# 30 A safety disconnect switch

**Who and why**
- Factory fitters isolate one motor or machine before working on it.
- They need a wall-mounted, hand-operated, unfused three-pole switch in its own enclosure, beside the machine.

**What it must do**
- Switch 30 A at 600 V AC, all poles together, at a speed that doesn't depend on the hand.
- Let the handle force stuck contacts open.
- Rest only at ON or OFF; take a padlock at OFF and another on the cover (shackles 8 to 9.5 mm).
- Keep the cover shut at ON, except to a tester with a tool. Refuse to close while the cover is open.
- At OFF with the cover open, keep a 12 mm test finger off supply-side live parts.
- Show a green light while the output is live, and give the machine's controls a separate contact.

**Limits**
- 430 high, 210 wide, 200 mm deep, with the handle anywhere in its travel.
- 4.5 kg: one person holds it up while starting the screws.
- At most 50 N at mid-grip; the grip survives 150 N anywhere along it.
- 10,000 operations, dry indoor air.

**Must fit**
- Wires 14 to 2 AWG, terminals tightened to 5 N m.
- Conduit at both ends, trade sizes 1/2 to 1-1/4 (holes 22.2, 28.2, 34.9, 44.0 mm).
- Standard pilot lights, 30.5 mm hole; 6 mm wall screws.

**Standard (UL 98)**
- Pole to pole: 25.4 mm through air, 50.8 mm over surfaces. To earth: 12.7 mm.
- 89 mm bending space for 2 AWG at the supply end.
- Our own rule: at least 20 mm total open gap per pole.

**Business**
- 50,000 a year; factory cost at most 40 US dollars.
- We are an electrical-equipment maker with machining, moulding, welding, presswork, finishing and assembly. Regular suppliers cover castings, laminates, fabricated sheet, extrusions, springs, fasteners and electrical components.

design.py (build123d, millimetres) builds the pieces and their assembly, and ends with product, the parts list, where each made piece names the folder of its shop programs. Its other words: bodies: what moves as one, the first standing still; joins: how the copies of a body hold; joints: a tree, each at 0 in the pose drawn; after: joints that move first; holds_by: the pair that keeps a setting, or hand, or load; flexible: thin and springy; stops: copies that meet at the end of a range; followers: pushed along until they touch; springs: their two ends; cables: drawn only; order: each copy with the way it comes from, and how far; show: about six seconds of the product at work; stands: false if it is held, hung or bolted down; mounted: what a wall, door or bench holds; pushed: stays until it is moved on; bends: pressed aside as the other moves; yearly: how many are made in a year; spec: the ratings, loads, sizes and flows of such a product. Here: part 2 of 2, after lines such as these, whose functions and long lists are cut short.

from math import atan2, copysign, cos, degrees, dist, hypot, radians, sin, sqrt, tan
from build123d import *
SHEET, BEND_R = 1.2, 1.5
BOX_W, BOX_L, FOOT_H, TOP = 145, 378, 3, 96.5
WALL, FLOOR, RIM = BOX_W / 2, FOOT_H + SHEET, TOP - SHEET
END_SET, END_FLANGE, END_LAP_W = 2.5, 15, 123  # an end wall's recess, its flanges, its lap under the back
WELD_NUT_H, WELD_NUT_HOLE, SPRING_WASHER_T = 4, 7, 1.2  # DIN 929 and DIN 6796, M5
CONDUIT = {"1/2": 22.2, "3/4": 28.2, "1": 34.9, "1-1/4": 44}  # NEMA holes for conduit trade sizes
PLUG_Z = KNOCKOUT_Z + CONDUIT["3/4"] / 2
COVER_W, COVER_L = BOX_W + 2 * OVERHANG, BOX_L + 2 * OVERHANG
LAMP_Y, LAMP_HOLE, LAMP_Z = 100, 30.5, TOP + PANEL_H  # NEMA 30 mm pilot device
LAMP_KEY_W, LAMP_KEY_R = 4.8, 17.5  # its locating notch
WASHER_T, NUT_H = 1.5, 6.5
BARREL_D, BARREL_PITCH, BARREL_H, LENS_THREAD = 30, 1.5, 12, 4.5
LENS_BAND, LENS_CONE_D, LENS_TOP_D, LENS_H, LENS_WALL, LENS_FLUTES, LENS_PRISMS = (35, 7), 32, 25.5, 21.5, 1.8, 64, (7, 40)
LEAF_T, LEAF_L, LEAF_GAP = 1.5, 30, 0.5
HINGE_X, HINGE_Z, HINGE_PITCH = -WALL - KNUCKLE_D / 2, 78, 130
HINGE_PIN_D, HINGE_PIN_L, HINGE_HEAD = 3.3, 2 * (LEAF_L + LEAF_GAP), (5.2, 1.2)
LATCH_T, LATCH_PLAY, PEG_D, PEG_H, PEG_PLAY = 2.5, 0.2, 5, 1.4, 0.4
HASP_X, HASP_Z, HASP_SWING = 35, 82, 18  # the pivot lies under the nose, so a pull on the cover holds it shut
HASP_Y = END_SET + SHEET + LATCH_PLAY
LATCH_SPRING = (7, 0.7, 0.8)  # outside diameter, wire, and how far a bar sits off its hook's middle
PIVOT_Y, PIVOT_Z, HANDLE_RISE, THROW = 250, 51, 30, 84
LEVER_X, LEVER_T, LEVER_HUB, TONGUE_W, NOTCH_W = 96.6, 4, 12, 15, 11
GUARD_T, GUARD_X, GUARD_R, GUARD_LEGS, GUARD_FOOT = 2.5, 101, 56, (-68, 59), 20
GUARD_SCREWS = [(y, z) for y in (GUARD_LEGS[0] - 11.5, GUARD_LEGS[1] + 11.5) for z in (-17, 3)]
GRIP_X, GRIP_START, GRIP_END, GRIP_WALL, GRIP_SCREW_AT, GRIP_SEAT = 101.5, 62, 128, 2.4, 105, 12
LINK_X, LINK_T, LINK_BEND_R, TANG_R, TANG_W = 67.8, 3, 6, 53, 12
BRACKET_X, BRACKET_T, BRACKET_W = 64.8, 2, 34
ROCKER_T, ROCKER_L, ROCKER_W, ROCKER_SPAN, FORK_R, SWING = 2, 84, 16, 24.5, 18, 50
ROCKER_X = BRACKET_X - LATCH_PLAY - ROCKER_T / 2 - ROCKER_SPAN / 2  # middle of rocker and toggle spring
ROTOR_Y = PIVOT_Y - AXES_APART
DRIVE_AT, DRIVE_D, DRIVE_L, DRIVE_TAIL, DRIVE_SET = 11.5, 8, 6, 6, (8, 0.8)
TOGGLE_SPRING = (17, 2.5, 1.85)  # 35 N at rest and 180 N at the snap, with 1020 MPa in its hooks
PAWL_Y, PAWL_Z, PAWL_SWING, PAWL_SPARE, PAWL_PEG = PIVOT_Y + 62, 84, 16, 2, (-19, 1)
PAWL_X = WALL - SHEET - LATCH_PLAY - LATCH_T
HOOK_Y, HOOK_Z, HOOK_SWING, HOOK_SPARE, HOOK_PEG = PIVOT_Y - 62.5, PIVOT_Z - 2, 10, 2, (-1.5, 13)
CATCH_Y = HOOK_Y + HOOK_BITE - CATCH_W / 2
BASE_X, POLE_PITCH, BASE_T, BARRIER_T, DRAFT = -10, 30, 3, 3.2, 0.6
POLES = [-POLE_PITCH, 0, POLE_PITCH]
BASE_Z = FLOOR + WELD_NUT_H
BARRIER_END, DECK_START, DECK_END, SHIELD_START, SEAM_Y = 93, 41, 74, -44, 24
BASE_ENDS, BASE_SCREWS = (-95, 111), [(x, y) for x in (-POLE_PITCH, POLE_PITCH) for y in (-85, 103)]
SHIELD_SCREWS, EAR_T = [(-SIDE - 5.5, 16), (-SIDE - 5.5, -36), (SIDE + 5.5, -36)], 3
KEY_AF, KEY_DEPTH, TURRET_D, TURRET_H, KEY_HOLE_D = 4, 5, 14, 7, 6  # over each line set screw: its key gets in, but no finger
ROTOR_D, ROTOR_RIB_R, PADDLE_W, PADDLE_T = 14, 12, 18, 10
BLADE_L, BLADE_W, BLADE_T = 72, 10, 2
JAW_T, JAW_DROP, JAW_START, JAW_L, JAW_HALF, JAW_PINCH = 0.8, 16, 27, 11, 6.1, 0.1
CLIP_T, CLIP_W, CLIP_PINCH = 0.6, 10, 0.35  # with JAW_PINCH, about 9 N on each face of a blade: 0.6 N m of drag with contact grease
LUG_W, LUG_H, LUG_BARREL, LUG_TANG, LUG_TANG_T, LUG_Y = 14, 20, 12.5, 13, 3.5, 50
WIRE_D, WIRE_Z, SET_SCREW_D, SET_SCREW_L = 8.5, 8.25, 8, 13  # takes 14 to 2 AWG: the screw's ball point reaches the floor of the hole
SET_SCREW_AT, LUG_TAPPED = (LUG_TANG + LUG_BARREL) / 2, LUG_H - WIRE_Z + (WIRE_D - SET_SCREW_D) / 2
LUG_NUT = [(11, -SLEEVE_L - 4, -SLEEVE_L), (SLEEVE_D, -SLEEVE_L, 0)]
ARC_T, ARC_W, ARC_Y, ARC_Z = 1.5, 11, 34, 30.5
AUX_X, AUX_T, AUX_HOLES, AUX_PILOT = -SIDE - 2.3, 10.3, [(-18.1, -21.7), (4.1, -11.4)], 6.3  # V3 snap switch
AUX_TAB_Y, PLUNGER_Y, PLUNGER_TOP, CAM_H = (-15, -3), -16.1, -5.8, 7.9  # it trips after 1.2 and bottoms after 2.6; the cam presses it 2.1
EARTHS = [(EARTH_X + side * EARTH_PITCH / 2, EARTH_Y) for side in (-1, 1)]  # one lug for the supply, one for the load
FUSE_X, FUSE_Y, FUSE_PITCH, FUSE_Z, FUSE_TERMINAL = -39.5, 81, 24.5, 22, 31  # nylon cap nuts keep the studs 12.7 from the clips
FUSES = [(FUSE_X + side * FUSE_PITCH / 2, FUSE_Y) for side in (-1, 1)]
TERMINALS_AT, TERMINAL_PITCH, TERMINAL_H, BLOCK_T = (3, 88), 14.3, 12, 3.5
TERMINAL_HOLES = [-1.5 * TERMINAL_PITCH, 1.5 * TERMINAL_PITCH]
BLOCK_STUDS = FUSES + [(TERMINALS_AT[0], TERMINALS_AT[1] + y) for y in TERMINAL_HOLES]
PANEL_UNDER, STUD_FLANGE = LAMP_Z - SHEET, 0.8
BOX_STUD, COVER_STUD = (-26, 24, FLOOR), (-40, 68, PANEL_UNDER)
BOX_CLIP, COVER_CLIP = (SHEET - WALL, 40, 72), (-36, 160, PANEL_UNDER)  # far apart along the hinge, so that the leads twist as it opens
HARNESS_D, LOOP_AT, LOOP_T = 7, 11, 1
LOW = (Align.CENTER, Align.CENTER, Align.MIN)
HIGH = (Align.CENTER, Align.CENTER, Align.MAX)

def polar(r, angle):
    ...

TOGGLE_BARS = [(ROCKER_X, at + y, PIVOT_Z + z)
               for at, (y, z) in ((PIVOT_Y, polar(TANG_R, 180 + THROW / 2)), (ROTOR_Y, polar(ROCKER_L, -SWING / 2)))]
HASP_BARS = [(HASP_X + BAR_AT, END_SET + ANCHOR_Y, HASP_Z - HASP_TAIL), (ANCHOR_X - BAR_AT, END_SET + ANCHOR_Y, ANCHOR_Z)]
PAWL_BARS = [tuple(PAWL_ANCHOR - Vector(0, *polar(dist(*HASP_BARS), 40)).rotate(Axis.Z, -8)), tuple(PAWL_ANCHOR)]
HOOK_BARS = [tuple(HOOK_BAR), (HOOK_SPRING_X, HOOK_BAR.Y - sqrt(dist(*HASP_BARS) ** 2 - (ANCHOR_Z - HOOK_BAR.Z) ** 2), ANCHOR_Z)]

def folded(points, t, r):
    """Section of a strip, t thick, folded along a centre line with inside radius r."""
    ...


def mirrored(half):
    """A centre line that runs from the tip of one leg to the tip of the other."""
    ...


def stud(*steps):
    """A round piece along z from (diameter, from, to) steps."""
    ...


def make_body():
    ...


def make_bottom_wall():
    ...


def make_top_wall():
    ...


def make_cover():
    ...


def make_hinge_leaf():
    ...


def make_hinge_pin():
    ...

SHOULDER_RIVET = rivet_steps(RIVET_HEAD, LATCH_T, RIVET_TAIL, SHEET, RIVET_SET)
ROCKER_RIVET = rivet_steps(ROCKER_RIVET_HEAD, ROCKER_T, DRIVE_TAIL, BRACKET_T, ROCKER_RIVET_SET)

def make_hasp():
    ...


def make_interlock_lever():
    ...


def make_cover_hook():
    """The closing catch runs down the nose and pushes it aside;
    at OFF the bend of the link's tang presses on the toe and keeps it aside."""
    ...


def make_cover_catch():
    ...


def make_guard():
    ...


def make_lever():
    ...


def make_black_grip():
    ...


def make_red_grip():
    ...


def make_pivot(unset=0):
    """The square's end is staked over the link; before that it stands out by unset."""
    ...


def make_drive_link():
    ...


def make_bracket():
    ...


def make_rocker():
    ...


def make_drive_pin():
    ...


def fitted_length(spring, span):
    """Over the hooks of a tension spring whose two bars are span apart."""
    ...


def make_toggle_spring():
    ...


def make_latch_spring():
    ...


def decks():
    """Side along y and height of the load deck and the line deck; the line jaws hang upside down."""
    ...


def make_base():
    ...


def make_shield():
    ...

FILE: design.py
def rotor_body():
    """The rotor without the room for its blades; they lie along y."""
    r, shoulder = ROTOR_D / 2, ROCKER_X - ROCKER_SPAN / 2 - ROCKER_T / 2 - BASE_X - 0.1
    start = AUX_X - AUX_T + 1
    ribs = [x + side * (POLE_PITCH / 2 - 3.2) for x in POLES for side in (-1, 1)][1:]  # they lengthen the creepage and take end thrust
    discs = [(x, 4.5, 11) for x in POLES] + [(x, 1.6, ROTOR_RIB_R) for x in ribs]  # place, half width, radius
    discs += [(shoulder + ROCKER_T + 1.2, 1, PADDLE_W / 2 + 1.5)]  # this flange keeps the rocker's fork on the paddle
    with BuildPart() as rotor:
        with BuildSketch():
            Polygon((start, 0), (shoulder, 0), (shoulder - 0.2, r), (start + 0.2, r), align=None)
            for x, half, radius in discs:
                with Locations((x, 0)):
                    Trapezoid(2 * half, radius, 88, align=(Align.CENTER, Align.MIN))
        revolve(axis=Axis.X)
        with BuildSketch():  # cam for the auxiliary switch
            with Locations((AUX_X - AUX_T / 2, PLUNGER_Y / 2 - 2.5)):
                Rectangle(6, 5 - PLUNGER_Y)
        extrude(amount=CAM_H, both=True, taper=1.5)
        with BuildSketch():  # the paddle that the rocker turns
            with Locations((shoulder + ROCKER_T / 2, 0)):
                Rectangle(ROCKER_T + 2.2, PADDLE_W)
        extrude(amount=PADDLE_T / 2, both=True, taper=1.5)
    return rotor.part


def make_rotor():
    blade = make_blade()
    with BuildPart() as rotor:
        add(rotor_body())
        with Locations(*[(x, 0) for x in POLES]):
            add(blade, mode=Mode.SUBTRACT)
    return rotor.part


def make_blade():
    with BuildPart() as blade:
        with BuildSketch(Plane.YZ):
            RectangleRounded(BLADE_L, BLADE_W, 2)
            with Locations((0, BLADE_W / 2), (0, -BLADE_W / 2)):  # notches key it in the rotor
                Circle(1.2, mode=Mode.SUBTRACT)
        extrude(amount=BLADE_T / 2, both=True)
    return blade.part


def make_jaw():
    """A load jaw, placed from the rotor's axis: two leaves, each JAW_PINCH into the blade's way, and a foot for the lug."""
    web, touch = JAW_T / 2 - JAW_DROP, (BLADE_T + JAW_T) / 2 - JAW_PINCH
    with BuildPart() as jaw:
        with BuildSketch(Plane.XZ.offset(JAW_START)):
            add(folded(mirrored([(JAW_HALF, web), (JAW_HALF, -10.5), (touch, -5), (touch, 2.5), (touch + 1.8, 5.5)]), JAW_T, JAW_T))
        extrude(amount=JAW_L)
        with BuildSketch(Plane.XY.offset(-JAW_DROP)) as foot:
            neck, end = JAW_HALF - 1.5 * JAW_T, LUG_Y + LUG_TANG / 2 + LUG_BARREL - 0.5
            Polygon(*mirrored([(neck, -JAW_START), (neck, -DECK_START), (LUG_W / 2, -DECK_START - 3), (LUG_W / 2, -end)]), align=None)
            fillet(foot.vertices().group_by(Axis.Y)[0], 1.5)
            with Locations((0, -LUG_Y)):
                Circle(2.75, mode=Mode.SUBTRACT)
        extrude(amount=JAW_T, dir=(0, 0, 1))
    return jaw.part


def make_jaw_spring():
    """Drawn CLIP_PINCH into each leaf of the jaw that it squeezes."""
    web, half = -JAW_DROP - CLIP_T / 2, JAW_HALF + JAW_T / 2 + CLIP_T / 2 + 1
    touch = BLADE_T / 2 - JAW_PINCH + JAW_T + CLIP_T / 2 - CLIP_PINCH - 0.5  # the bend's radius takes the last 0.5 back
    with BuildPart() as clip:
        with BuildSketch(Plane.XZ.offset(JAW_START + (JAW_L - CLIP_W) / 2)):
            add(folded(mirrored([(half, web), (half, -9.5), (touch, -1), (touch + 1.6, 2.2)]), CLIP_T, 4 * CLIP_T))
        extrude(amount=CLIP_W)
    return clip.part


def lug_section():
    end = LUG_TANG / 2 + LUG_BARREL
    with BuildSketch() as section:
        Polygon((-LUG_TANG / 2, 0), (end, 0), (end, LUG_H), (LUG_TANG / 2, LUG_H),
                (LUG_TANG / 2, LUG_TANG_T), (-LUG_TANG / 2, LUG_TANG_T), align=None)
        fillet(section.vertices(), 0.5)
    return section.sketch


def make_lug():
    with BuildPart() as lug:
        extrude(Plane.YZ * lug_section(), amount=LUG_W / 2, both=True)
        Hole(2.75)
        with Locations(Location((0, SET_SCREW_AT, WIRE_Z), (90, 0, 0))):
            Hole(WIRE_D / 2, LUG_BARREL / 2 + 1)
        with Locations((0, SET_SCREW_AT, LUG_H)):  # M8
            Hole(SET_SCREW_D / 2, LUG_TAPPED)
    return lug.part


def make_set_screw():  # M8
    r = SET_SCREW_D / 2
    with BuildPart() as screw:
        Cylinder(r, SET_SCREW_L - r, align=HIGH)
        with Locations((0, 0, r - SET_SCREW_L)):
            Sphere(r)
        with BuildSketch():
            RegularPolygon(KEY_AF / 2, 6, major_radius=False)
        extrude(amount=-KEY_DEPTH, mode=Mode.SUBTRACT)
    return screw.part


def make_lug_nut():  # M5; its knurled sleeve is pressed up through the deck
    with BuildPart() as nut:
        add(stud(*LUG_NUT))
        Hole(2.5)
    return nut.part


def make_arc_plate():
    with BuildPart() as plate:
        with BuildSketch(Plane.XZ):
            add(folded(mirrored([(7.5, ARC_T / 2), (7.5, 16)]), ARC_T, ARC_T))
        extrude(amount=ARC_W / 2, both=True)
        Hole(1.6)
    return plate.part


# Pilot light
def make_lens(tapped=True):
    (band_d, band_h), core, (rings, ribs) = LENS_BAND, (BARREL_D - BARREL_PITCH) / 2 - 0.1, LENS_PRISMS
    rise = (LENS_H - LENS_WALL - band_h) / rings
    with BuildPart() as lens:
        with BuildSketch():
            Polygon(*[polar(band_d / 2 - 0.4 * (k % 2), 180 * k / LENS_FLUTES) for k in range(2 * LENS_FLUTES)], align=None)
        extrude(amount=band_h, taper=DRAFT)
        Cylinder(band_d / 2, 1.3, align=LOW)
        with BuildSketch(Plane.XZ) as cone:
            Polygon((0, band_h), (LENS_CONE_D / 2, band_h), (LENS_TOP_D / 2, LENS_H), (0, LENS_H), align=None)
            fillet(cone.vertices().group_by(Axis.Y)[-1].sort_by(Axis.X)[-1], 0.8)
        revolve(axis=Axis.Z)
        Cone(core + 0.06, core, band_h, align=LOW, mode=Mode.SUBTRACT)
        for ring in range(rings):  # a grid of prisms inside the cone spreads the light
            r = (LENS_CONE_D + (LENS_TOP_D - LENS_CONE_D) * (ring + 0.5) / rings) / 2 - LENS_WALL
            with BuildSketch(Plane.XY.offset(band_h + rise * ring)):
                Polygon(*[polar(r - 0.4 * (k % 2), 180 * k / ribs) for k in range(2 * ribs)], align=None)
            extrude(amount=rise, taper=2, mode=Mode.SUBTRACT)
        if tapped:  # screws onto the lamp's barrel
            Cylinder(BARREL_D / 2, LENS_THREAD, align=LOW, mode=Mode.SUBTRACT)
    return lens.part


# Bought parts
def make_lamp_body():
    with BuildPart() as lamp:
        add(stud((38, -SHEET - 6, -SHEET), (BARREL_D, -SHEET, BARREL_H)))
        with Locations((0, 0, -SHEET)):  # key
            Box(LAMP_KEY_W - 0.4, LAMP_KEY_R - 0.3, SHEET - 0.1, align=(Align.CENTER, Align.MIN, Align.MIN))
        with Locations((0, 0, -SHEET - 6)):  # transformer
            Box(42, 44, 36, align=HIGH)
        with Locations(*[(-21, y, -36) for y in (-10, 10)]):  # terminals
            Box(8, 8, 3)
        with Locations((0, 0, BARREL_H)):  # BA9s socket
            Hole(4.6, 12)
    return lamp.part


def make_bulb():
    with BuildPart() as bulb:
        add(stud((9.2, -12, 0), (10, 0, 11)))
        fillet(bulb.edges().sort_by(Axis.Z)[-1], 4.5)
    return bulb.part


def make_lamp_washer():
    with BuildPart() as washer:
        Cylinder(19.5, WASHER_T, align=LOW)
        fillet(washer.edges().sort_by(Axis.Z)[-1], 0.8)
        Hole(LAMP_HOLE / 2)
    return washer.part


def make_lamp_nut():
    with BuildPart() as nut:
        with BuildSketch():
            RegularPolygon(17.4, 8, major_radius=False, rotation=22.5)
        extrude(amount=NUT_H)
        with BuildSketch(Plane.XZ):
            Polygon((15, 0), (17.4, 0), (19, 0.6), (19, NUT_H - 2.2), (16.8, NUT_H), (15, NUT_H), align=None)
        revolve(axis=Axis.Z, mode=Mode.INTERSECT)
    return nut.part


def make_plug():
    r, t, high = CONDUIT["3/4"] / 2, 0.5, 1.6
    with BuildPart() as plug:
        with BuildSketch():
            RegularPolygon(r + 1, 14)
        extrude(amount=high)
        chamfer(plug.edges().group_by(Axis.Z)[-1], 0.4)
        Cylinder(r - t, high - t, align=LOW, mode=Mode.SUBTRACT)
        with Locations((0, 0, high - t)):  # dished middle
            Cone(8, 9, 1, align=HIGH)
            with Locations((0, 0, t)):
                Cone(7.8, 8.8, 1, align=HIGH, mode=Mode.SUBTRACT)
        with BuildPart(mode=Mode.PRIVATE) as finger:
            with BuildSketch(Plane.XZ):
                Polygon((r - t, 0.2), (r - t, -SHEET), (r - 0.1, -2), (r - 1.2, -6),
                        (r - 0.7, -6), (r + 0.4, -2), (r, -SHEET), (r, 0.2), align=None)
            revolve(axis=Axis.Z, revolution_arc=20)
        with PolarLocations(0, 7):
            add(finger.part)
    return plug.part


def make_aux_switch():
    with BuildPart() as switch:
        with BuildSketch(Plane.YZ):
            with Locations((-7, -16.5)):
                RectangleRounded(28, 16, 2)
            with Locations(*AUX_HOLES):
                Circle(1.55, mode=Mode.SUBTRACT)
        extrude(amount=-AUX_T)
        with Locations(*[(-AUX_T / 2, y, -24.5) for y in AUX_TAB_Y]):  # terminal tabs
            Box(4.8, 0.8, 8, align=HIGH)
        with Locations((-AUX_T / 2, PLUNGER_Y, -8.5)):
            Hole(1.55, 4.3)
    return switch.part


def make_aux_plunger():
    with BuildPart() as plunger:
        add(stud((3, -10, PLUNGER_TOP)))
        fillet(plunger.edges().sort_by(Axis.Z)[-1], 1.2)
    return plunger.part


def make_fuse_block():
    with BuildPart() as block:
        Box(19, 76, BLOCK_T, align=LOW)
        Hole(2.75)
        with GridLocations(0, 51, 1, 2):  # terminals
            Box(19, 25, TERMINAL_H, align=LOW)
        with Locations((0, 0, TERMINAL_H)):
            with GridLocations(0, 32, 1, 2):
                Box(11.5, 6, FUSE_Z - TERMINAL_H + 2.2, align=LOW)
        with Locations((0, 0, FUSE_Z)):
            add(make_fuse(), mode=Mode.SUBTRACT)
    return block.part


def make_terminal_block():
    with BuildPart() as block:
        Box(28.6, 54, BLOCK_T, align=LOW)
        with Locations(*[(0, y) for y in TERMINAL_HOLES]):
            Hole(2.75)
        Box(28.6, 2 * TERMINAL_PITCH, TERMINAL_H - 3, align=LOW)
        with GridLocations(0, TERMINAL_PITCH, 1, 3):  # barriers
            Box(28.6, 1.6, TERMINAL_H + 4, align=LOW)
        with GridLocations(TERMINAL_PITCH, TERMINAL_PITCH, 2, 2):  # screw heads
            Cylinder(4, TERMINAL_H, align=LOW)
    return block.part


def make_fuse():  # class CC, 10.3 x 38
    return Rot(X=90) * stud((10.3, -19, -10), (9.7, -10, 10), (10.3, 10, 19))


def make_earth_stud():
    return stud((6.5, 0, STUD_FLANGE), (5, STUD_FLANGE, 10))


def make_cable_clip():
    r = HARNESS_D / 2
    with BuildPart() as clip:
        with BuildSketch(Plane.XZ):
            with Locations((-5, 0)):
                Rectangle(LOOP_AT + 5, 2 * LOOP_T, align=Align.MIN)
            with Locations((LOOP_AT, r + LOOP_T)):
                Circle(r + LOOP_T)
                Circle(r, mode=Mode.SUBTRACT)
        extrude(amount=5, both=True)
        Hole(2.65)
    return clip.part


def pan_screw(d, length, head_d, head_h, point=0):
    with BuildPart() as screw:
        add(stud((head_d, 0, head_h), (d, point - length, 0)))
        fillet(screw.edges().sort_by(Axis.Z)[-1], head_h / 2)
        if point:
            with Locations((0, 0, -length)):
                Cone(d / 10, d / 2, point, align=LOW)
        with Locations((0, 0, head_h)):
            Box(d, d / 5, head_h, mode=Mode.SUBTRACT)
            Box(d / 5, d, head_h, mode=Mode.SUBTRACT)
    return screw.part


def hex_nut(across, height, collar=None):
    """An M5 nut; collar is the (diameter, from, to) of its nylon ring or its pilot."""
    with BuildPart() as nut:
        with BuildSketch():
            RegularPolygon(across / 2, 6, major_radius=False)
        extrude(amount=height)
        if collar:
            add(stud(collar))
        Hole(2.5)
    return nut.part


def make_spring_washer():
    with BuildPart() as washer:
        Cylinder(5.5, SPRING_WASHER_T, align=LOW)
        Hole(2.65)
    return washer.part


def make_cap_nut():
    with BuildPart() as nut:
        add(hex_nut(8, 4))
        add(stud((7.5, 4, 10)))
        fillet(nut.edges().sort_by(Axis.Z)[-1], 3.5)
        Hole(2.5, 8)
    return nut.part


def on_side(x, y, z, angle=0):
    """Places a flat piece parallel to the right wall, turned by angle from +y toward +z."""
    return Pos(x, y, z) * Plane.YZ.location * Rot(Z=angle)

def hooked(spring, bars):
    """Places a tension spring on two bars, with its hooks upright."""
    way = (Vector(bars[1]) - Vector(bars[0])).normalized()
    return Plane(Vector(bars[0]) - way * fitted_length(spring, 0) / 2, way.cross(Vector(0, 0, 1)).cross(way), way).location


if __name__ == "__main__":
    unit = Pos(BASE_X, ROTOR_Y, PIVOT_Z)
    rotor = unit * Rot(X=-SWING)
    rocker = on_side(ROCKER_X, ROTOR_Y, PIVOT_Z, -SWING / 2)
    link = on_side(LINK_X, PIVOT_Y, PIVOT_Z, 180 + THROW / 2)
    grip = on_side(GRIP_X, PIVOT_Y, PIVOT_Z, 180 - HANDLE_RISE)
    lamp = Pos(0, LAMP_Y, LAMP_Z)
    jaws = [unit * Pos(x, 0, 0) * Rot(X=turn) for turn in (0, 180) for x in POLES]

    lugs = [Pos(BASE_X + x, ROTOR_Y + side * LUG_Y, BASE_Z + height + JAW_T) * Rot(Z=90 - 90 * side) for side, height in decks() for x in POLES]
    earths = [Pos(x, y, FLOOR) * Rot(Z=180) for x, y in EARTHS]
    arcs = [unit * Pos(x, 0, 0) * Rot(X=turn) * Pos(0, ARC_Y, -ARC_Z) for turn in (0, 180) for x in POLES]
    hinges = [Pos(HINGE_X, BOX_L / 2 + k * HINGE_PITCH, HINGE_Z) for k in (-1, 0, 1)]
    leaves = [place * Pos(0, side * (LEAF_L + LEAF_GAP) / 2, 0) * Rot(Y=90 + 90 * side) for side in (-1, 1) for place in hinges]
    leaf, hinge_pin, rivet, latch_spring = make_hinge_leaf(), make_hinge_pin(), stud(*SHOULDER_RIVET), make_latch_spring()
    blade, jaw, jaw_spring, lug, arc_plate = make_blade(), make_jaw(), make_jaw_spring(), make_lug(), make_arc_plate()
    studs = [Pos(BOX_STUD), Pos(COVER_STUD) * Rot(X=180)]
    clips = [on_side(*BOX_CLIP, 90), Pos(COVER_CLIP) * Rot(Y=180)]
    fuses, seats = [Pos(x, y, FLOOR) for x, y in FUSES], [Pos(BASE_X + x, ROTOR_Y + y, FLOOR) for x, y in BASE_SCREWS]
    on_lugs = [place * Pos(0, 0, LUG_TANG_T) for place in lugs]
    on_earths = [place * Pos(0, 0, LUG_TANG_T) for place in earths] + [place * Pos(0, 0, STUD_FLANGE) for place in studs]
    on_base = [place * Pos(0, 0, WELD_NUT_H + BASE_T) for place in seats]
    in_wall = [on_side(WALL - SHEET - BRACKET_T * (y > 0), PIVOT_Y + y, PIVOT_Z + z) * Rot(X=180) for y, z in GUARD_SCREWS]
    on_washer = Pos(0, 0, SPRING_WASHER_T)
    nut, lock_nut, weld_nut = hex_nut(8, 4.7), hex_nut(8, 4.7, (7.5, 4.7, 6.2)), hex_nut(9, WELD_NUT_H, (WELD_NUT_HOLE - 0.1, -0.7, 0))
    set_screw, washer, earth_stud, clinch_stud = make_set_screw(), make_spring_washer(), make_earth_stud(), stud((5, 0, 12))
    fuse_block, fuse, cable_clip, cap_nut, lug_nut = make_fuse_block(), make_fuse(), make_cable_clip(), make_cap_nut(), make_lug_nut()
    base_screw, guard_screw, lug_screw = (pan_screw(5, length, 9.5, 3.7) for length in (10, 14, 12))
    arc_screw, aux_screw = (pan_screw(2.9, length, 5.5, 2.4, 2.3) for length in (9.5, 16))
    shield_screw, grip_screw = (pan_screw(3.5, length, 6.6, 2.9, 2.8) for length in (13, 22))
    assembly = Compound(children=[
        Location() * make_body(),  # Body-1
        Pos(0, END_SET, 0) * make_bottom_wall(),  # Bottom wall-1
        Pos(0, BOX_L - END_SET, 0) * Rot(Z=180) * make_top_wall(),  # Top wall-1
        Pos(0, 0, TOP) * make_cover(),  # Cover-1
        *[place * leaf for place in leaves],  # Hinge leaf
        *[place * Rot(X=-90) * Pos(0, 0, HINGE_PIN_L / 2) * hinge_pin for place in hinges],  # Hinge pin
        Pos(0, CATCH_Y, 0) * make_cover_catch(),  # Cover catch-1
        Pos(HASP_X, HASP_Y, HASP_Z) * Rot(X=90) * make_hasp(),  # Hasp-1
        on_side(PAWL_X + LATCH_T, PAWL_Y, PAWL_Z) * make_interlock_lever(),  # Interlock lever-1
        on_side(PAWL_X + LATCH_T, HOOK_Y, HOOK_Z, -HOOK_SWING) * make_cover_hook(),  # Cover hook-1
        Pos(HASP_X, END_SET + SHEET, HASP_Z) * Rot(X=-90) * rivet,  # Shoulder rivet-1
        Pos(WALL - SHEET, PAWL_Y, PAWL_Z) * Rot(Y=-90) * rivet,  # Shoulder rivet-2
        Pos(WALL - SHEET, HOOK_Y, HOOK_Z) * Rot(Y=-90) * rivet,  # Shoulder rivet-3
        *[hooked(LATCH_SPRING, bars) * latch_spring for bars in (HASP_BARS, PAWL_BARS, HOOK_BARS)],  # Latch spring
        Pos(0, END_SET, PLUG_Z) * Rot(X=90) * make_plug(),  # Knockout plug-1
        on_side(WALL, PIVOT_Y, PIVOT_Z) * make_guard(),  # Guard-1
        *[on_side(WALL + GUARD_T, PIVOT_Y + y, PIVOT_Z + z) * guard_screw for y, z in GUARD_SCREWS],  # Guard screw
        *[place * lock_nut for place in in_wall],  # Guard nut
        on_side(LEVER_X, PIVOT_Y, PIVOT_Z, 180 - HANDLE_RISE) * make_lever(),  # Lever-1
        grip * Rot(X=90) * make_black_grip(),  # Black grip-1
        grip * Rot(X=-90) * make_red_grip(),  # Red grip-1
        grip * Rot(X=-90) * Pos(GRIP_SCREW_AT, 0, GRIP_SEAT) * grip_screw,  # Grip screw-1
        link * make_pivot(),  # Pivot-1
        link * make_drive_link(),  # Drive link-1
        on_side(BRACKET_X, PIVOT_Y, PIVOT_Z) * make_bracket(),  # Bracket-1
        rocker * make_rocker(),  # Rocker-1
        Pos(BRACKET_X, ROTOR_Y, PIVOT_Z) * Rot(Y=-90) * stud(*ROCKER_RIVET),  # Rocker rivet-1
        rocker * Pos(DRIVE_AT, 0, (ROCKER_SPAN + ROCKER_T) / 2) * make_drive_pin(),  # Drive pin-1
        hooked(TOGGLE_SPRING, TOGGLE_BARS) * make_toggle_spring(),  # Toggle spring-1
        Pos(BASE_X, ROTOR_Y, BASE_Z) * make_base(),  # Base-1
        unit * make_shield(),  # Shield-1
        rotor * make_rotor(),  # Rotor-1
        *[rotor * Pos(x, 0, 0) * blade for x in POLES],  # Blade
        *[place * jaw for place in jaws],  # Jaw
        *[place * jaw_spring for place in jaws],  # Jaw spring
        *[place * lug for place in lugs],  # Lug
        *[place * lug for place in earths],  # Earth lug
        *[place * Pos(0, SET_SCREW_AT, LUG_H + 0.5) * set_screw for place in lugs + earths],  # Set screw
        *[place * on_washer * lug_screw for place in on_lugs],  # Lug screw
        *[place * washer for place in on_lugs + on_base + on_earths],  # Spring washer
        *[place * Pos(0, 0, -JAW_T) * lug_nut for place in lugs],  # Lug nut
        *[place * arc_plate for place in arcs],  # Arc plate
        *[place * Pos(0, 0, ARC_T) * arc_screw for place in arcs],  # Arc plate screw
        *[unit * Pos(x, y, EAR_T) * shield_screw for x, y in SHIELD_SCREWS],  # Shield screw
        *[place * weld_nut for place in seats],  # Weld nut
        *[place * on_washer * base_screw for place in on_base],  # Base screw
        *[Pos(x, y, FOOT_H) * clinch_stud for x, y in BLOCK_STUDS + EARTHS],  # Clinch stud
        *[place * earth_stud for place in studs],  # Earth stud
        *[place * on_washer * nut for place in on_earths],  # Earth nut
        *[place * fuse_block for place in fuses],  # Fuse block
        *[place * Pos(0, 0, FUSE_Z) * fuse for place in fuses],  # Fuse
        Pos(*TERMINALS_AT, FLOOR) * make_terminal_block(),  # Terminal block-1
        *[place * Pos(0, 0, BLOCK_T) * cap_nut for place in fuses],  # Fuse nut
        *[Pos(x, y, FLOOR + BLOCK_T) * lock_nut for x, y in BLOCK_STUDS[2:]],  # Block nut
        *[place * earth_stud for place in clips],  # Clip stud
        *[place * Pos(0, 0, STUD_FLANGE) * cable_clip for place in clips],  # Cable clip
        *[place * Pos(0, 0, STUD_FLANGE + 2 * LOOP_T) * lock_nut for place in clips],  # Clip nut
        unit * Pos(AUX_X, 0, 0) * make_aux_switch(),  # Auxiliary switch-1
        unit * Pos(AUX_X - AUX_T / 2, PLUNGER_Y, 0) * make_aux_plunger(),  # Auxiliary plunger-1
        *[unit * Pos(AUX_X - AUX_T, y, z) * Rot(Y=-90) * aux_screw for y, z in AUX_HOLES],  # Auxiliary screw
        lamp * make_lamp_body(),  # Lamp body-1
        lamp * Pos(0, 0, BARREL_H) * make_bulb(),  # Bulb-1
        lamp * make_lamp_washer(),  # Lamp washer-1
        lamp * Pos(0, 0, WASHER_T) * make_lamp_nut(),  # Lamp nut-1
        lamp * Pos(0, 0, WASHER_T + NUT_H) * make_lens(),  # Lens-1
    ])


def copies(name, last, first=1):
    return [f"{name}-{k}" for k in range(first, last + 1)]


def made(folder, material, finish, **more):
    return {"folder": folder, "material": material, "finish": finish, **more}


def put(names, way, travel):
    return {"put": names, "from": way, "travel": travel}


def over_hinge(a=0, b=0):
    """From the box's clip to the cover's, with a belly of slack for the open cover; a and b place a wire in the sleeve."""
    high, middle = STUD_FLANGE + LOOP_T + HARNESS_D / 2, (BOX_CLIP[1] + COVER_CLIP[1]) / 2
    return [["box", [BOX_CLIP[0] + high + a, BOX_CLIP[1], BOX_CLIP[2] + LOOP_AT + b], BACK], ["box", [a - 55, middle, 55 + b], BACK],
            ["cover", [COVER_CLIP[0] - LOOP_AT + a, COVER_CLIP[1], PANEL_UNDER - high + b], BACK]]


UP, DOWN, LEFT, RIGHT, FRONT, BACK = [0, 0, 1], [0, 0, -1], [-1, 0, 0], [1, 0, 0], [0, -1, 0], [0, 1, 0]
GREY, ZINC, CORES = "#8d948f paint", "zinc steel", ("red plastic", "black plastic")
BLACK_SIDE, RED_SIDE = [0, *polar(1, 90 - HANDLE_RISE)], [0, *polar(1, 270 - HANDLE_RISE)]
AUX = "snap-action auxiliary switch V3, normally open, 250 V 15 A"
LAMP = "30 mm pilot light 600 V 1 W, with transformer and BA9s bulb"
AUX_MID, AUX_TABS, LEAD_X = BASE_X + AUX_X - AUX_T / 2, PIVOT_Z - 32.5, -WALL + 4
LUG_TOP, BLOCK_TOP = PIVOT_Z - JAW_DROP + JAW_T + LUG_TANG_T + SPRING_WASHER_T + 3.7, FLOOR + TERMINAL_H
WELD_STUD = {"bought": "weld stud ISO13918 PT M5x10", "material": "steel", "finish": "steel", "grams": 1.7,
             "threads": [{"male": True, "d": 5, "pitch": 0.8, "from": [0, 0, STUD_FLANGE], "to": [0, 0, 10]}]}

product = {
    "name": "Safety disconnect switch, 30 A, 600 V, three poles",
    "yearly": 50000,
    "pieces": {
        "Body": made("body", "steel DC01", GREY),
        "Bottom wall": made("bottom_wall", "steel DC01", GREY),
        "Top wall": made("top_wall", "steel DC01", GREY),
        "Cover": made("cover", "steel DC01", GREY),
        "Hinge leaf": made("hinge_leaf", "mild steel S235", GREY),
        "Hinge pin": made("hinge_pin", "cold-heading steel C10C", ZINC, set=True),
        "Cover catch": made("cover_catch", "mild steel S235", GREY),
        "Hasp": made("hasp", "mild steel S235", "#857a4c zinc steel"),
        "Interlock lever": made("interlock_lever", "mild steel S235", ZINC),
        "Cover hook": made("cover_hook", "mild steel S235", ZINC),
        "Shoulder rivet": made("shoulder_rivet", "cold-heading steel C10C", ZINC, set=True),
        "Latch spring": made("latch_spring", "spring steel", ZINC),
        "Guard": made("guard", "mild steel S235", ZINC),
        "Lever": made("lever", "structural steel S355", ZINC),
        "Black grip": made("black_grip", "PA6-GF30", "#2b2b2d plastic"),
        "Red grip": made("red_grip", "PA6-GF30", "#b3231c plastic"),
        "Pivot": made("pivot", "cold-heading steel C10C", ZINC, set=True),
        "Drive link": made("drive_link", "structural steel S355", ZINC),
        "Bracket": made("bracket", "structural steel S355", ZINC),
        "Rocker": made("rocker", "structural steel S700MC", ZINC),
        "Rocker rivet": made("rocker_rivet", "cold-heading steel C10C", ZINC, set=True),
        "Drive pin": made("drive_pin", "cold-heading steel C10C", ZINC, set=True),
        "Toggle spring": made("toggle_spring", "spring steel", "blackened steel"),
        "Base": made("base", "PBT-GF30 V0", "black plastic"),
        "Shield": made("shield", "PBT-GF30 V0", "grey plastic"),
        "Rotor": made("rotor", "bakelite", "#7a2a1c plastic"),
        "Blade": made("blade", "copper", "silver"),
        "Jaw": made("jaw", "copper", "silver", flexible=True),
        "Jaw spring": made("jaw_spring", "spring steel", "blackened steel", flexible=True),
        "Lug": made("lug", "aluminium 6061-T6", "tin"),
        "Earth lug": made("lug", "aluminium 6061-T6", "tin"),
        "Set screw": made("set_screw", "bolt steel 23MnB4", ZINC),
        "Lug nut": made("lug_nut", "cold-heading steel C10C", ZINC),
        "Arc plate": made("arc_plate", "steel DC01", ZINC),
        "Lens": made("lens", "PC", "#0c8a3c clear plastic"),
        "Knockout plug": {"bought": "snap-in knockout seal 3/4 in", "material": "steel", "finish": ZINC, "grams": 5, "flexible": True},
        "Lamp body": {"bought": LAMP, "finish": "black plastic", "grams": 140,
                      "threads": [{"male": True, "d": BARREL_D, "pitch": BARREL_PITCH, "from": [0, 0, 0], "to": [0, 0, BARREL_H]}]},
        "Bulb": {"bought": LAMP, "material": "glass", "finish": "clear", "grams": 2},
        "Lamp washer": {"bought": "trim washer for 30 mm pilot light", "material": "aluminium", "finish": "aluminium", "grams": 2},
        "Lamp nut": {"bought": "octagonal ring nut M30x1.5 for pilot light", "material": "zinc", "finish": "chrome", "grams": 12,
                     "threads": [{"male": False, "d": BARREL_D, "pitch": BARREL_PITCH, "from": [0, 0, 0], "to": [0, 0, NUT_H]}]},
        "Auxiliary switch": {"bought": AUX, "finish": "grey plastic", "grams": 7},
        "Auxiliary plunger": {"bought": AUX, "finish": "red plastic", "grams": 0.2},
        "Fuse block": {"bought": "one-pole fuse block 10 x 38, 600 V", "finish": "black plastic", "grams": 25},
        "Terminal block": {"bought": "barrier terminal block, two ways, 14.3 mm pitch", "finish": "black plastic", "grams": 25},
        "Fuse": {"bought": "cartridge fuse 10 x 38, class CC, 600 V 0.5 A", "material": "ceramic", "finish": "white plastic", "grams": 8},
        "Cable clip": {"bought": "nylon P-clip 7 mm, for M5", "material": "nylon", "finish": "white plastic", "grams": 1},
        "Earth stud": WELD_STUD,
        "Clip stud": WELD_STUD,
        "Fuse nut": {"bought": "nylon cap nut M5", "material": "nylon", "finish": "white plastic", "grams": 0.4,
                     "threads": [{"male": False, "d": 5, "pitch": 0.8, "from": [0, 0, 0], "to": [0, 0, 8]}]},
        "Weld nut": {"bought": "hexagon weld nut DIN929 M5", "material": "steel", "finish": "steel", "grams": 1.7,
                     "threads": [{"male": False, "d": 5, "pitch": 0.8, "from": [0, 0, -0.7], "to": [0, 0, WELD_NUT_H]}]},
        "Spring washer": {"bought": "conical spring washer DIN6796 M5", "material": "spring steel", "finish": "blackened steel", "grams": 0.7},
        "Clinch stud": {"bought": "STUD M5x12"},
        "Earth nut": {"bought": "ISO4032 M5"},
        "Block nut": {"bought": "ISO7040 M5"},
        "Clip nut": {"bought": "ISO7040 M5"},
        "Guard screw": {"bought": "ISO7045 M5x14"},
        "Guard nut": {"bought": "ISO7040 M5"},
        "Base screw": {"bought": "ISO7045 M5x10"},
        "Lug screw": {"bought": "ISO7045 M5x12"},
        "Grip screw": {"bought": "TAPPING 3.5x22"},
        "Shield screw": {"bought": "TAPPING 3.5x13"},
        "Arc plate screw": {"bought": "TAPPING 2.9x9.5"},
        "Auxiliary screw": {"bought": "TAPPING 2.9x16"},
    },
    "bodies": {
        "box": ["Body-1"],
        "cover": ["Cover-1", *copies("Hinge leaf", 6, 4), "Cover catch-1", "Earth stud-2", "Spring washer-14", "Earth nut-4",
                  "Clip stud-2", "Cable clip-2", "Clip nut-2", "Lamp body-1", "Bulb-1", "Lamp washer-1", "Lamp nut-1", "Lens-1"],
        "hasp": ["Hasp-1"],
        "interlock": ["Interlock lever-1"],
        "hook": ["Cover hook-1"],
        "handle": ["Lever-1", "Black grip-1", "Red grip-1", "Grip screw-1", "Pivot-1", "Drive link-1"],
        "rotor": ["Rotor-1", *copies("Blade", 3), "Rocker-1", "Drive pin-1"],
        "plunger": ["Auxiliary plunger-1"],
    },
    "joins": [
        # Spot, projection and stud welds, all made before the coat
        *[[name, "Body-1", "weld"] for name in ("Bottom wall-1", "Top wall-1", *copies("Hinge leaf", 3), *copies("Weld nut", 4),
                                                "Earth stud-1", "Clip stud-1")],
        *[[name, "Cover-1", "weld"] for name in (*copies("Hinge leaf", 6, 4), "Cover catch-1", "Earth stud-2", "Clip stud-2")],
        *[[name, "Body-1", "press"] for name in copies("Clinch stud", 6)],
        *[[name, "Base-1", "press"] for name in copies("Lug nut", 6)],
        *[[f"Hinge pin-{k}", f"Hinge leaf-{k}", "stake"] for k in (1, 2, 3)],  # captive between its heads, but free to turn
        ["Shoulder rivet-1", "Bottom wall-1", "stake"], ["Shoulder rivet-2", "Body-1", "stake"], ["Shoulder rivet-3", "Body-1", "stake"],
        ["Pivot-1", "Drive link-1", "stake"], ["Rocker rivet-1", "Bracket-1", "stake"], ["Drive pin-1", "Rocker-1", "stake"],
        *[["Rotor-1", name, "overmould"] for name in copies("Blade", 3)],
        *[[f"Jaw spring-{k}", f"Jaw-{k}", "clamp"] for k in range(1, 7)],
        ["Knockout plug-1", "Bottom wall-1", "snap"], ["Fuse-1", "Fuse block-1", "snap"], ["Fuse-2", "Fuse block-2", "snap"],
    ],

    "joints": [
        {"name": "handle", "type": "hinge", "on": "box", "moves": "handle", "at": [WALL, PIVOT_Y, PIVOT_Z], "axis": LEFT, "range": [0, THROW]},
        {"name": "rotor", "type": "hinge", "on": "box", "moves": "rotor", "at": [BASE_X, ROTOR_Y, PIVOT_Z], "axis": RIGHT, "range": [0, SWING]},
        {"name": "plunger", "type": "slide", "on": "box", "moves": "plunger", "at": [AUX_MID, ROTOR_Y + PLUNGER_Y, PIVOT_Z - 8],
         "axis": DOWN, "range": [0, 2.6]},
        {"name": "hasp", "type": "hinge", "on": "box", "moves": "hasp", "at": [HASP_X, HASP_Y, HASP_Z], "axis": BACK, "range": [0, HASP_SWING]},
        {"name": "cover", "type": "hinge", "on": "box", "moves": "cover", "at": [HINGE_X, BOX_L / 2, HINGE_Z], "axis": FRONT, "range": [0, 180],
         "after": {"hasp": HASP_SWING}, "holds_by": "hand"},
        {"name": "interlock", "type": "hinge", "on": "box", "moves": "interlock", "at": [PAWL_X, PAWL_Y, PAWL_Z],
         "axis": RIGHT, "range": [-PAWL_SPARE, PAWL_SWING]},
        {"name": "hook", "type": "hinge", "on": "box", "moves": "hook", "at": [PAWL_X, HOOK_Y, HOOK_Z],
         "axis": RIGHT, "range": [-HOOK_SPARE, HOOK_SWING]},
    ],

    "stops": [
        *[{"joint": "handle", "at": at, "between": ["Lever-1", "Guard-1"]} for at in (0, THROW)],
        *[{"joint": "rotor", "at": at, "between": ["Rocker-1", "Pivot-1"]} for at in (0, SWING)],
        *[{"joint": "hasp", "at": at, "between": ["Hasp-1", "Bottom wall-1"]} for at in (0, HASP_SWING)],
        {"joint": "cover", "at": 0, "between": ["Cover-1", "Body-1"]},
        {"joint": "cover", "at": 180, "between": ["Hinge leaf-4", "Body-1"]},
        {"joint": "interlock", "at": PAWL_SWING, "between": ["Interlock lever-1", "Body-1"]},
        {"joint": "hook", "at": HOOK_SWING, "between": ["Cover hook-1", "Body-1"]},
    ],
    "followers": [
        {"joint": "rotor", "between": ["Drive pin-1", "Drive link-1"], "pushed": True},
        {"joint": "plunger", "between": ["Auxiliary plunger-1", "Rotor-1"], "toward": -1},
        {"joint": "interlock", "between": ["Interlock lever-1", "Cover-1"], "toward": 1},
        {"joint": "hook", "between": ["Cover hook-1", "Drive link-1"], "toward": 1},
    ],
    "bends": [[f"Jaw-{k + 1}", f"Blade-{k % 3 + 1}"] for k in range(6)],
    "springs": [  # from and to are the bars that the hooks lie on
        {"copy": "Toggle spring-1", "from": ["handle", TOGGLE_BARS[0]], "to": ["rotor", TOGGLE_BARS[1]]},
        {"copy": "Latch spring-1", "from": ["hasp", HASP_BARS[0]], "to": ["box", HASP_BARS[1]]},
        {"copy": "Latch spring-2", "from": ["interlock", PAWL_BARS[0]], "to": ["box", PAWL_BARS[1]]},
        {"copy": "Latch spring-3", "from": ["hook", HOOK_BARS[0]], "to": ["box", HOOK_BARS[1]]},
    ],
    "cables": [
        # The lamp lies across two load poles, with a fuse in each lead
        *[{"d": 2.5, "finish": colour, "through": [
            ["box", [BASE_X + pole, ROTOR_Y - LUG_Y, LUG_TOP], UP], ["box", [BASE_X + pole - 6, ROTOR_Y - 66, PIVOT_Z + 12], FRONT],
            ["box", [BASE_X + pole - 8, ROTOR_Y - BARRIER_END - 2, 48], FRONT], ["box", [x, y + FUSE_TERMINAL, BLOCK_TOP], DOWN]]}
          for colour, pole, (x, y) in zip(CORES, POLES, FUSES)],
        *[{"d": 2.5, "finish": colour, "through": [
            ["box", [x, y - FUSE_TERMINAL, BLOCK_TOP], UP], ["box", [-60 + 3 * k, BOX_CLIP[1] - 15, 62], UP], *over_hinge(*polar(1.5, 240 * k)),
            ["cover", [-36 + 3 * k, COVER_CLIP[1] + 3, 86], FRONT], ["cover", [-25, LAMP_Y - 10 + 20 * k, LAMP_Z - 36], RIGHT]]}
          for k, (colour, (x, y)) in enumerate(zip(CORES, FUSES))],
        # The auxiliary contact goes to its own terminals, for the machine's control circuit
        *[{"d": 2.5, "finish": "yellow plastic", "through": [
            ["box", [AUX_MID, ROTOR_Y + y, AUX_TABS], DOWN], ["box", [LEAD_X, ROTOR_Y - 30, 13 - 3 * k], FRONT],
            ["box", [LEAD_X, 140, 24 - 3 * k], FRONT], ["box", [-40, 102 - 3 * k, 42], RIGHT],
            ["box", [TERMINALS_AT[0] - TERMINAL_PITCH / 2, TERMINALS_AT[1] + TERMINAL_PITCH * (0.5 - k), BLOCK_TOP], DOWN]]}
          for k, y in enumerate(AUX_TAB_Y)],
        # The cover's earth wire, and the sleeve that takes it over the hinge with the lamp's leads
        {"d": 2.5, "finish": "green and yellow plastic", "through": [
            ["box", [BOX_STUD[0] - 3, BOX_STUD[1], FLOOR + 5], LEFT], ["box", [-63, BOX_CLIP[1] - 15, 62], UP], *over_hinge(*polar(1.5, 120)),
            ["cover", [-39, COVER_CLIP[1] + 3, 89], FRONT], ["cover", [COVER_STUD[0], COVER_STUD[1] + 3, PANEL_UNDER - 5], FRONT]]},
        {"d": HARNESS_D, "finish": "black plastic", "through": over_hinge()},
    ],
    "order": [
        {"put": ["Body-1"]}, put(copies("Clinch stud", 6), DOWN, 20), put([*copies("Weld nut", 4), "Earth stud-1"], UP, 95),
        put(["Clip stud-1"], RIGHT, 20), put(["Bottom wall-1"], FRONT, 25), put(["Top wall-1"], BACK, 25), put(copies("Hinge leaf", 3), LEFT, 10),
        put(["Hasp-1"], BACK, 20), put(["Shoulder rivet-1"], BACK, 12),
        put(["Interlock lever-1", "Cover hook-1"], LEFT, 20), {"put": copies("Shoulder rivet", 3, 2), "path": [[-25, 0, 0], [0, 0, 60]]},
        {"group": "link", "steps": [{"put": ["Drive link-1"]}, put(["Pivot-1"], RIGHT, 15)]},
        {"put": ["@link"], "path": [[-40, 0, 0], [0, 0, 90]]},
        {"group": "rocker", "steps": [
            {"put": ["Rocker-1"]}, put(["Drive pin-1"], RIGHT, 10), put(["Bracket-1"], RIGHT, 10), put(["Rocker rivet-1"], LEFT, 10)]},
        {"put": ["@rocker"], "path": [[-35, 0, 0], [0, 0, 100]]},
        {"group": "handle", "steps": [
            {"put": ["Lever-1"]}, put(["Black grip-1"], BLACK_SIDE, 20), put(["Red grip-1"], RED_SIDE, 20), put(["Grip screw-1"], RED_SIDE, 30)]},
        put(["@handle"], RIGHT, 20), put(["Guard-1"], RIGHT, 45), put(copies("Guard screw", 4), RIGHT, 18), put(copies("Guard nut", 4), LEFT, 15),
        put(copies("Latch spring", 3), UP, 40),
        {"group": "rotor", "steps": [{"put": copies("Blade", 3)}, put(["Rotor-1"], UP, 40)]},  # moulded round its blades
        {"group": "shield", "steps": [{"put": ["Shield-1"]}, put(copies("Arc plate", 6, 4), DOWN, 35),
                                      put(copies("Arc plate screw", 6, 4), DOWN, 35)]},
        *[{"group": f"jaw {k}", "steps": [{"put": [f"Jaw-{k}"]}, put([f"Jaw spring-{k}"], BACK if k < 4 else FRONT, 14)]} for k in range(1, 7)],
        {"group": "switch unit", "steps": [  # jaws and blades get contact grease before the rotor goes in
            {"put": ["Base-1"]}, put(copies("Lug nut", 6), DOWN, 60), put(copies("Arc plate", 3), UP, 70), put(copies("Arc plate screw", 3), UP, 70),
            *[put([f"@jaw {k}"], UP, 60) for k in range(1, 7)], put(copies("Lug", 6), UP, 60), put(copies("Spring washer", 6), UP, 60),
            put(copies("Lug screw", 6), UP, 60), put(copies("Set screw", 6), UP, 45),
            put(["Auxiliary switch-1", "Auxiliary plunger-1"], LEFT, 15), put(copies("Auxiliary screw", 2), LEFT, 20),
            put(["@rotor"], UP, 75), put(["@shield"], UP, 45), put(copies("Shield screw", 3), UP, 50)]},
        {"put": ["@switch unit"], "path": [[0, *polar(30, 180 - SWING)], [0, 0, 100]]},  # its paddle slides down into the rocker's fork
        put([*copies("Earth lug", 2), "Terminal block-1", *copies("Fuse block", 2)], UP, 95), put(copies("Spring washer", 13, 7), UP, 95),
        put([*copies("Base screw", 4), *copies("Block nut", 2), *copies("Fuse nut", 2), *copies("Earth nut", 3)], UP, 95),
        put(copies("Set screw", 8, 7), UP, 95),
        put(["Toggle spring-1"], UP, 95), put(copies("Fuse", 2), UP, 85), put(["Cable clip-1"], RIGHT, 20), put(["Clip nut-1"], RIGHT, 20),
        {"group": "cover", "steps": [
            {"put": ["Cover-1"]}, put(copies("Hinge leaf", 6, 4), LEFT, 10), put(["Cover catch-1", "Earth stud-2", "Clip stud-2"], DOWN, 30),
            put(["Spring washer-14", "Cable clip-2"], DOWN, 30), put(["Earth nut-4", "Clip nut-2"], DOWN, 30),
            put(["Lamp body-1", "Bulb-1"], DOWN, 60), put(["Lamp washer-1"], UP, 20), put(["Lamp nut-1"], UP, 20), put(["Lens-1"], UP, 25)]},
        {"put": ["@cover"], "path": [[-2.35, 0, 0], [0, 0, 50]]},
        put(copies("Hinge pin", 3), BACK, HINGE_PIN_L + 5), put(["Knockout plug-1"], FRONT, 12),
    ],
    "show": [
        {"move": {"handle": THROW}, "seconds": 1.2}, {"light": True, "seconds": 1}, {"light": False, "seconds": 0.1}, {"move": {"handle": 0}, "seconds": 1},
        {"move": {"hasp": HASP_SWING}, "seconds": 0.4}, {"move": {"cover": 120}, "seconds": 1.5}, {"move": {"hasp": 0}, "seconds": 0.8},
    ],
    "stands": False,
    "mounted": ["Body-1"],
    "spec": {
        "volts": 600, "ip": 20, "size": [190, COVER_L, None], "grams": 4000,
        "work": [{"drive": "handle", "by": "hand", "out": "rotor", "travel": SWING}],
        "loads": [{"joint": "handle", "newtons": 150}],
    },
}
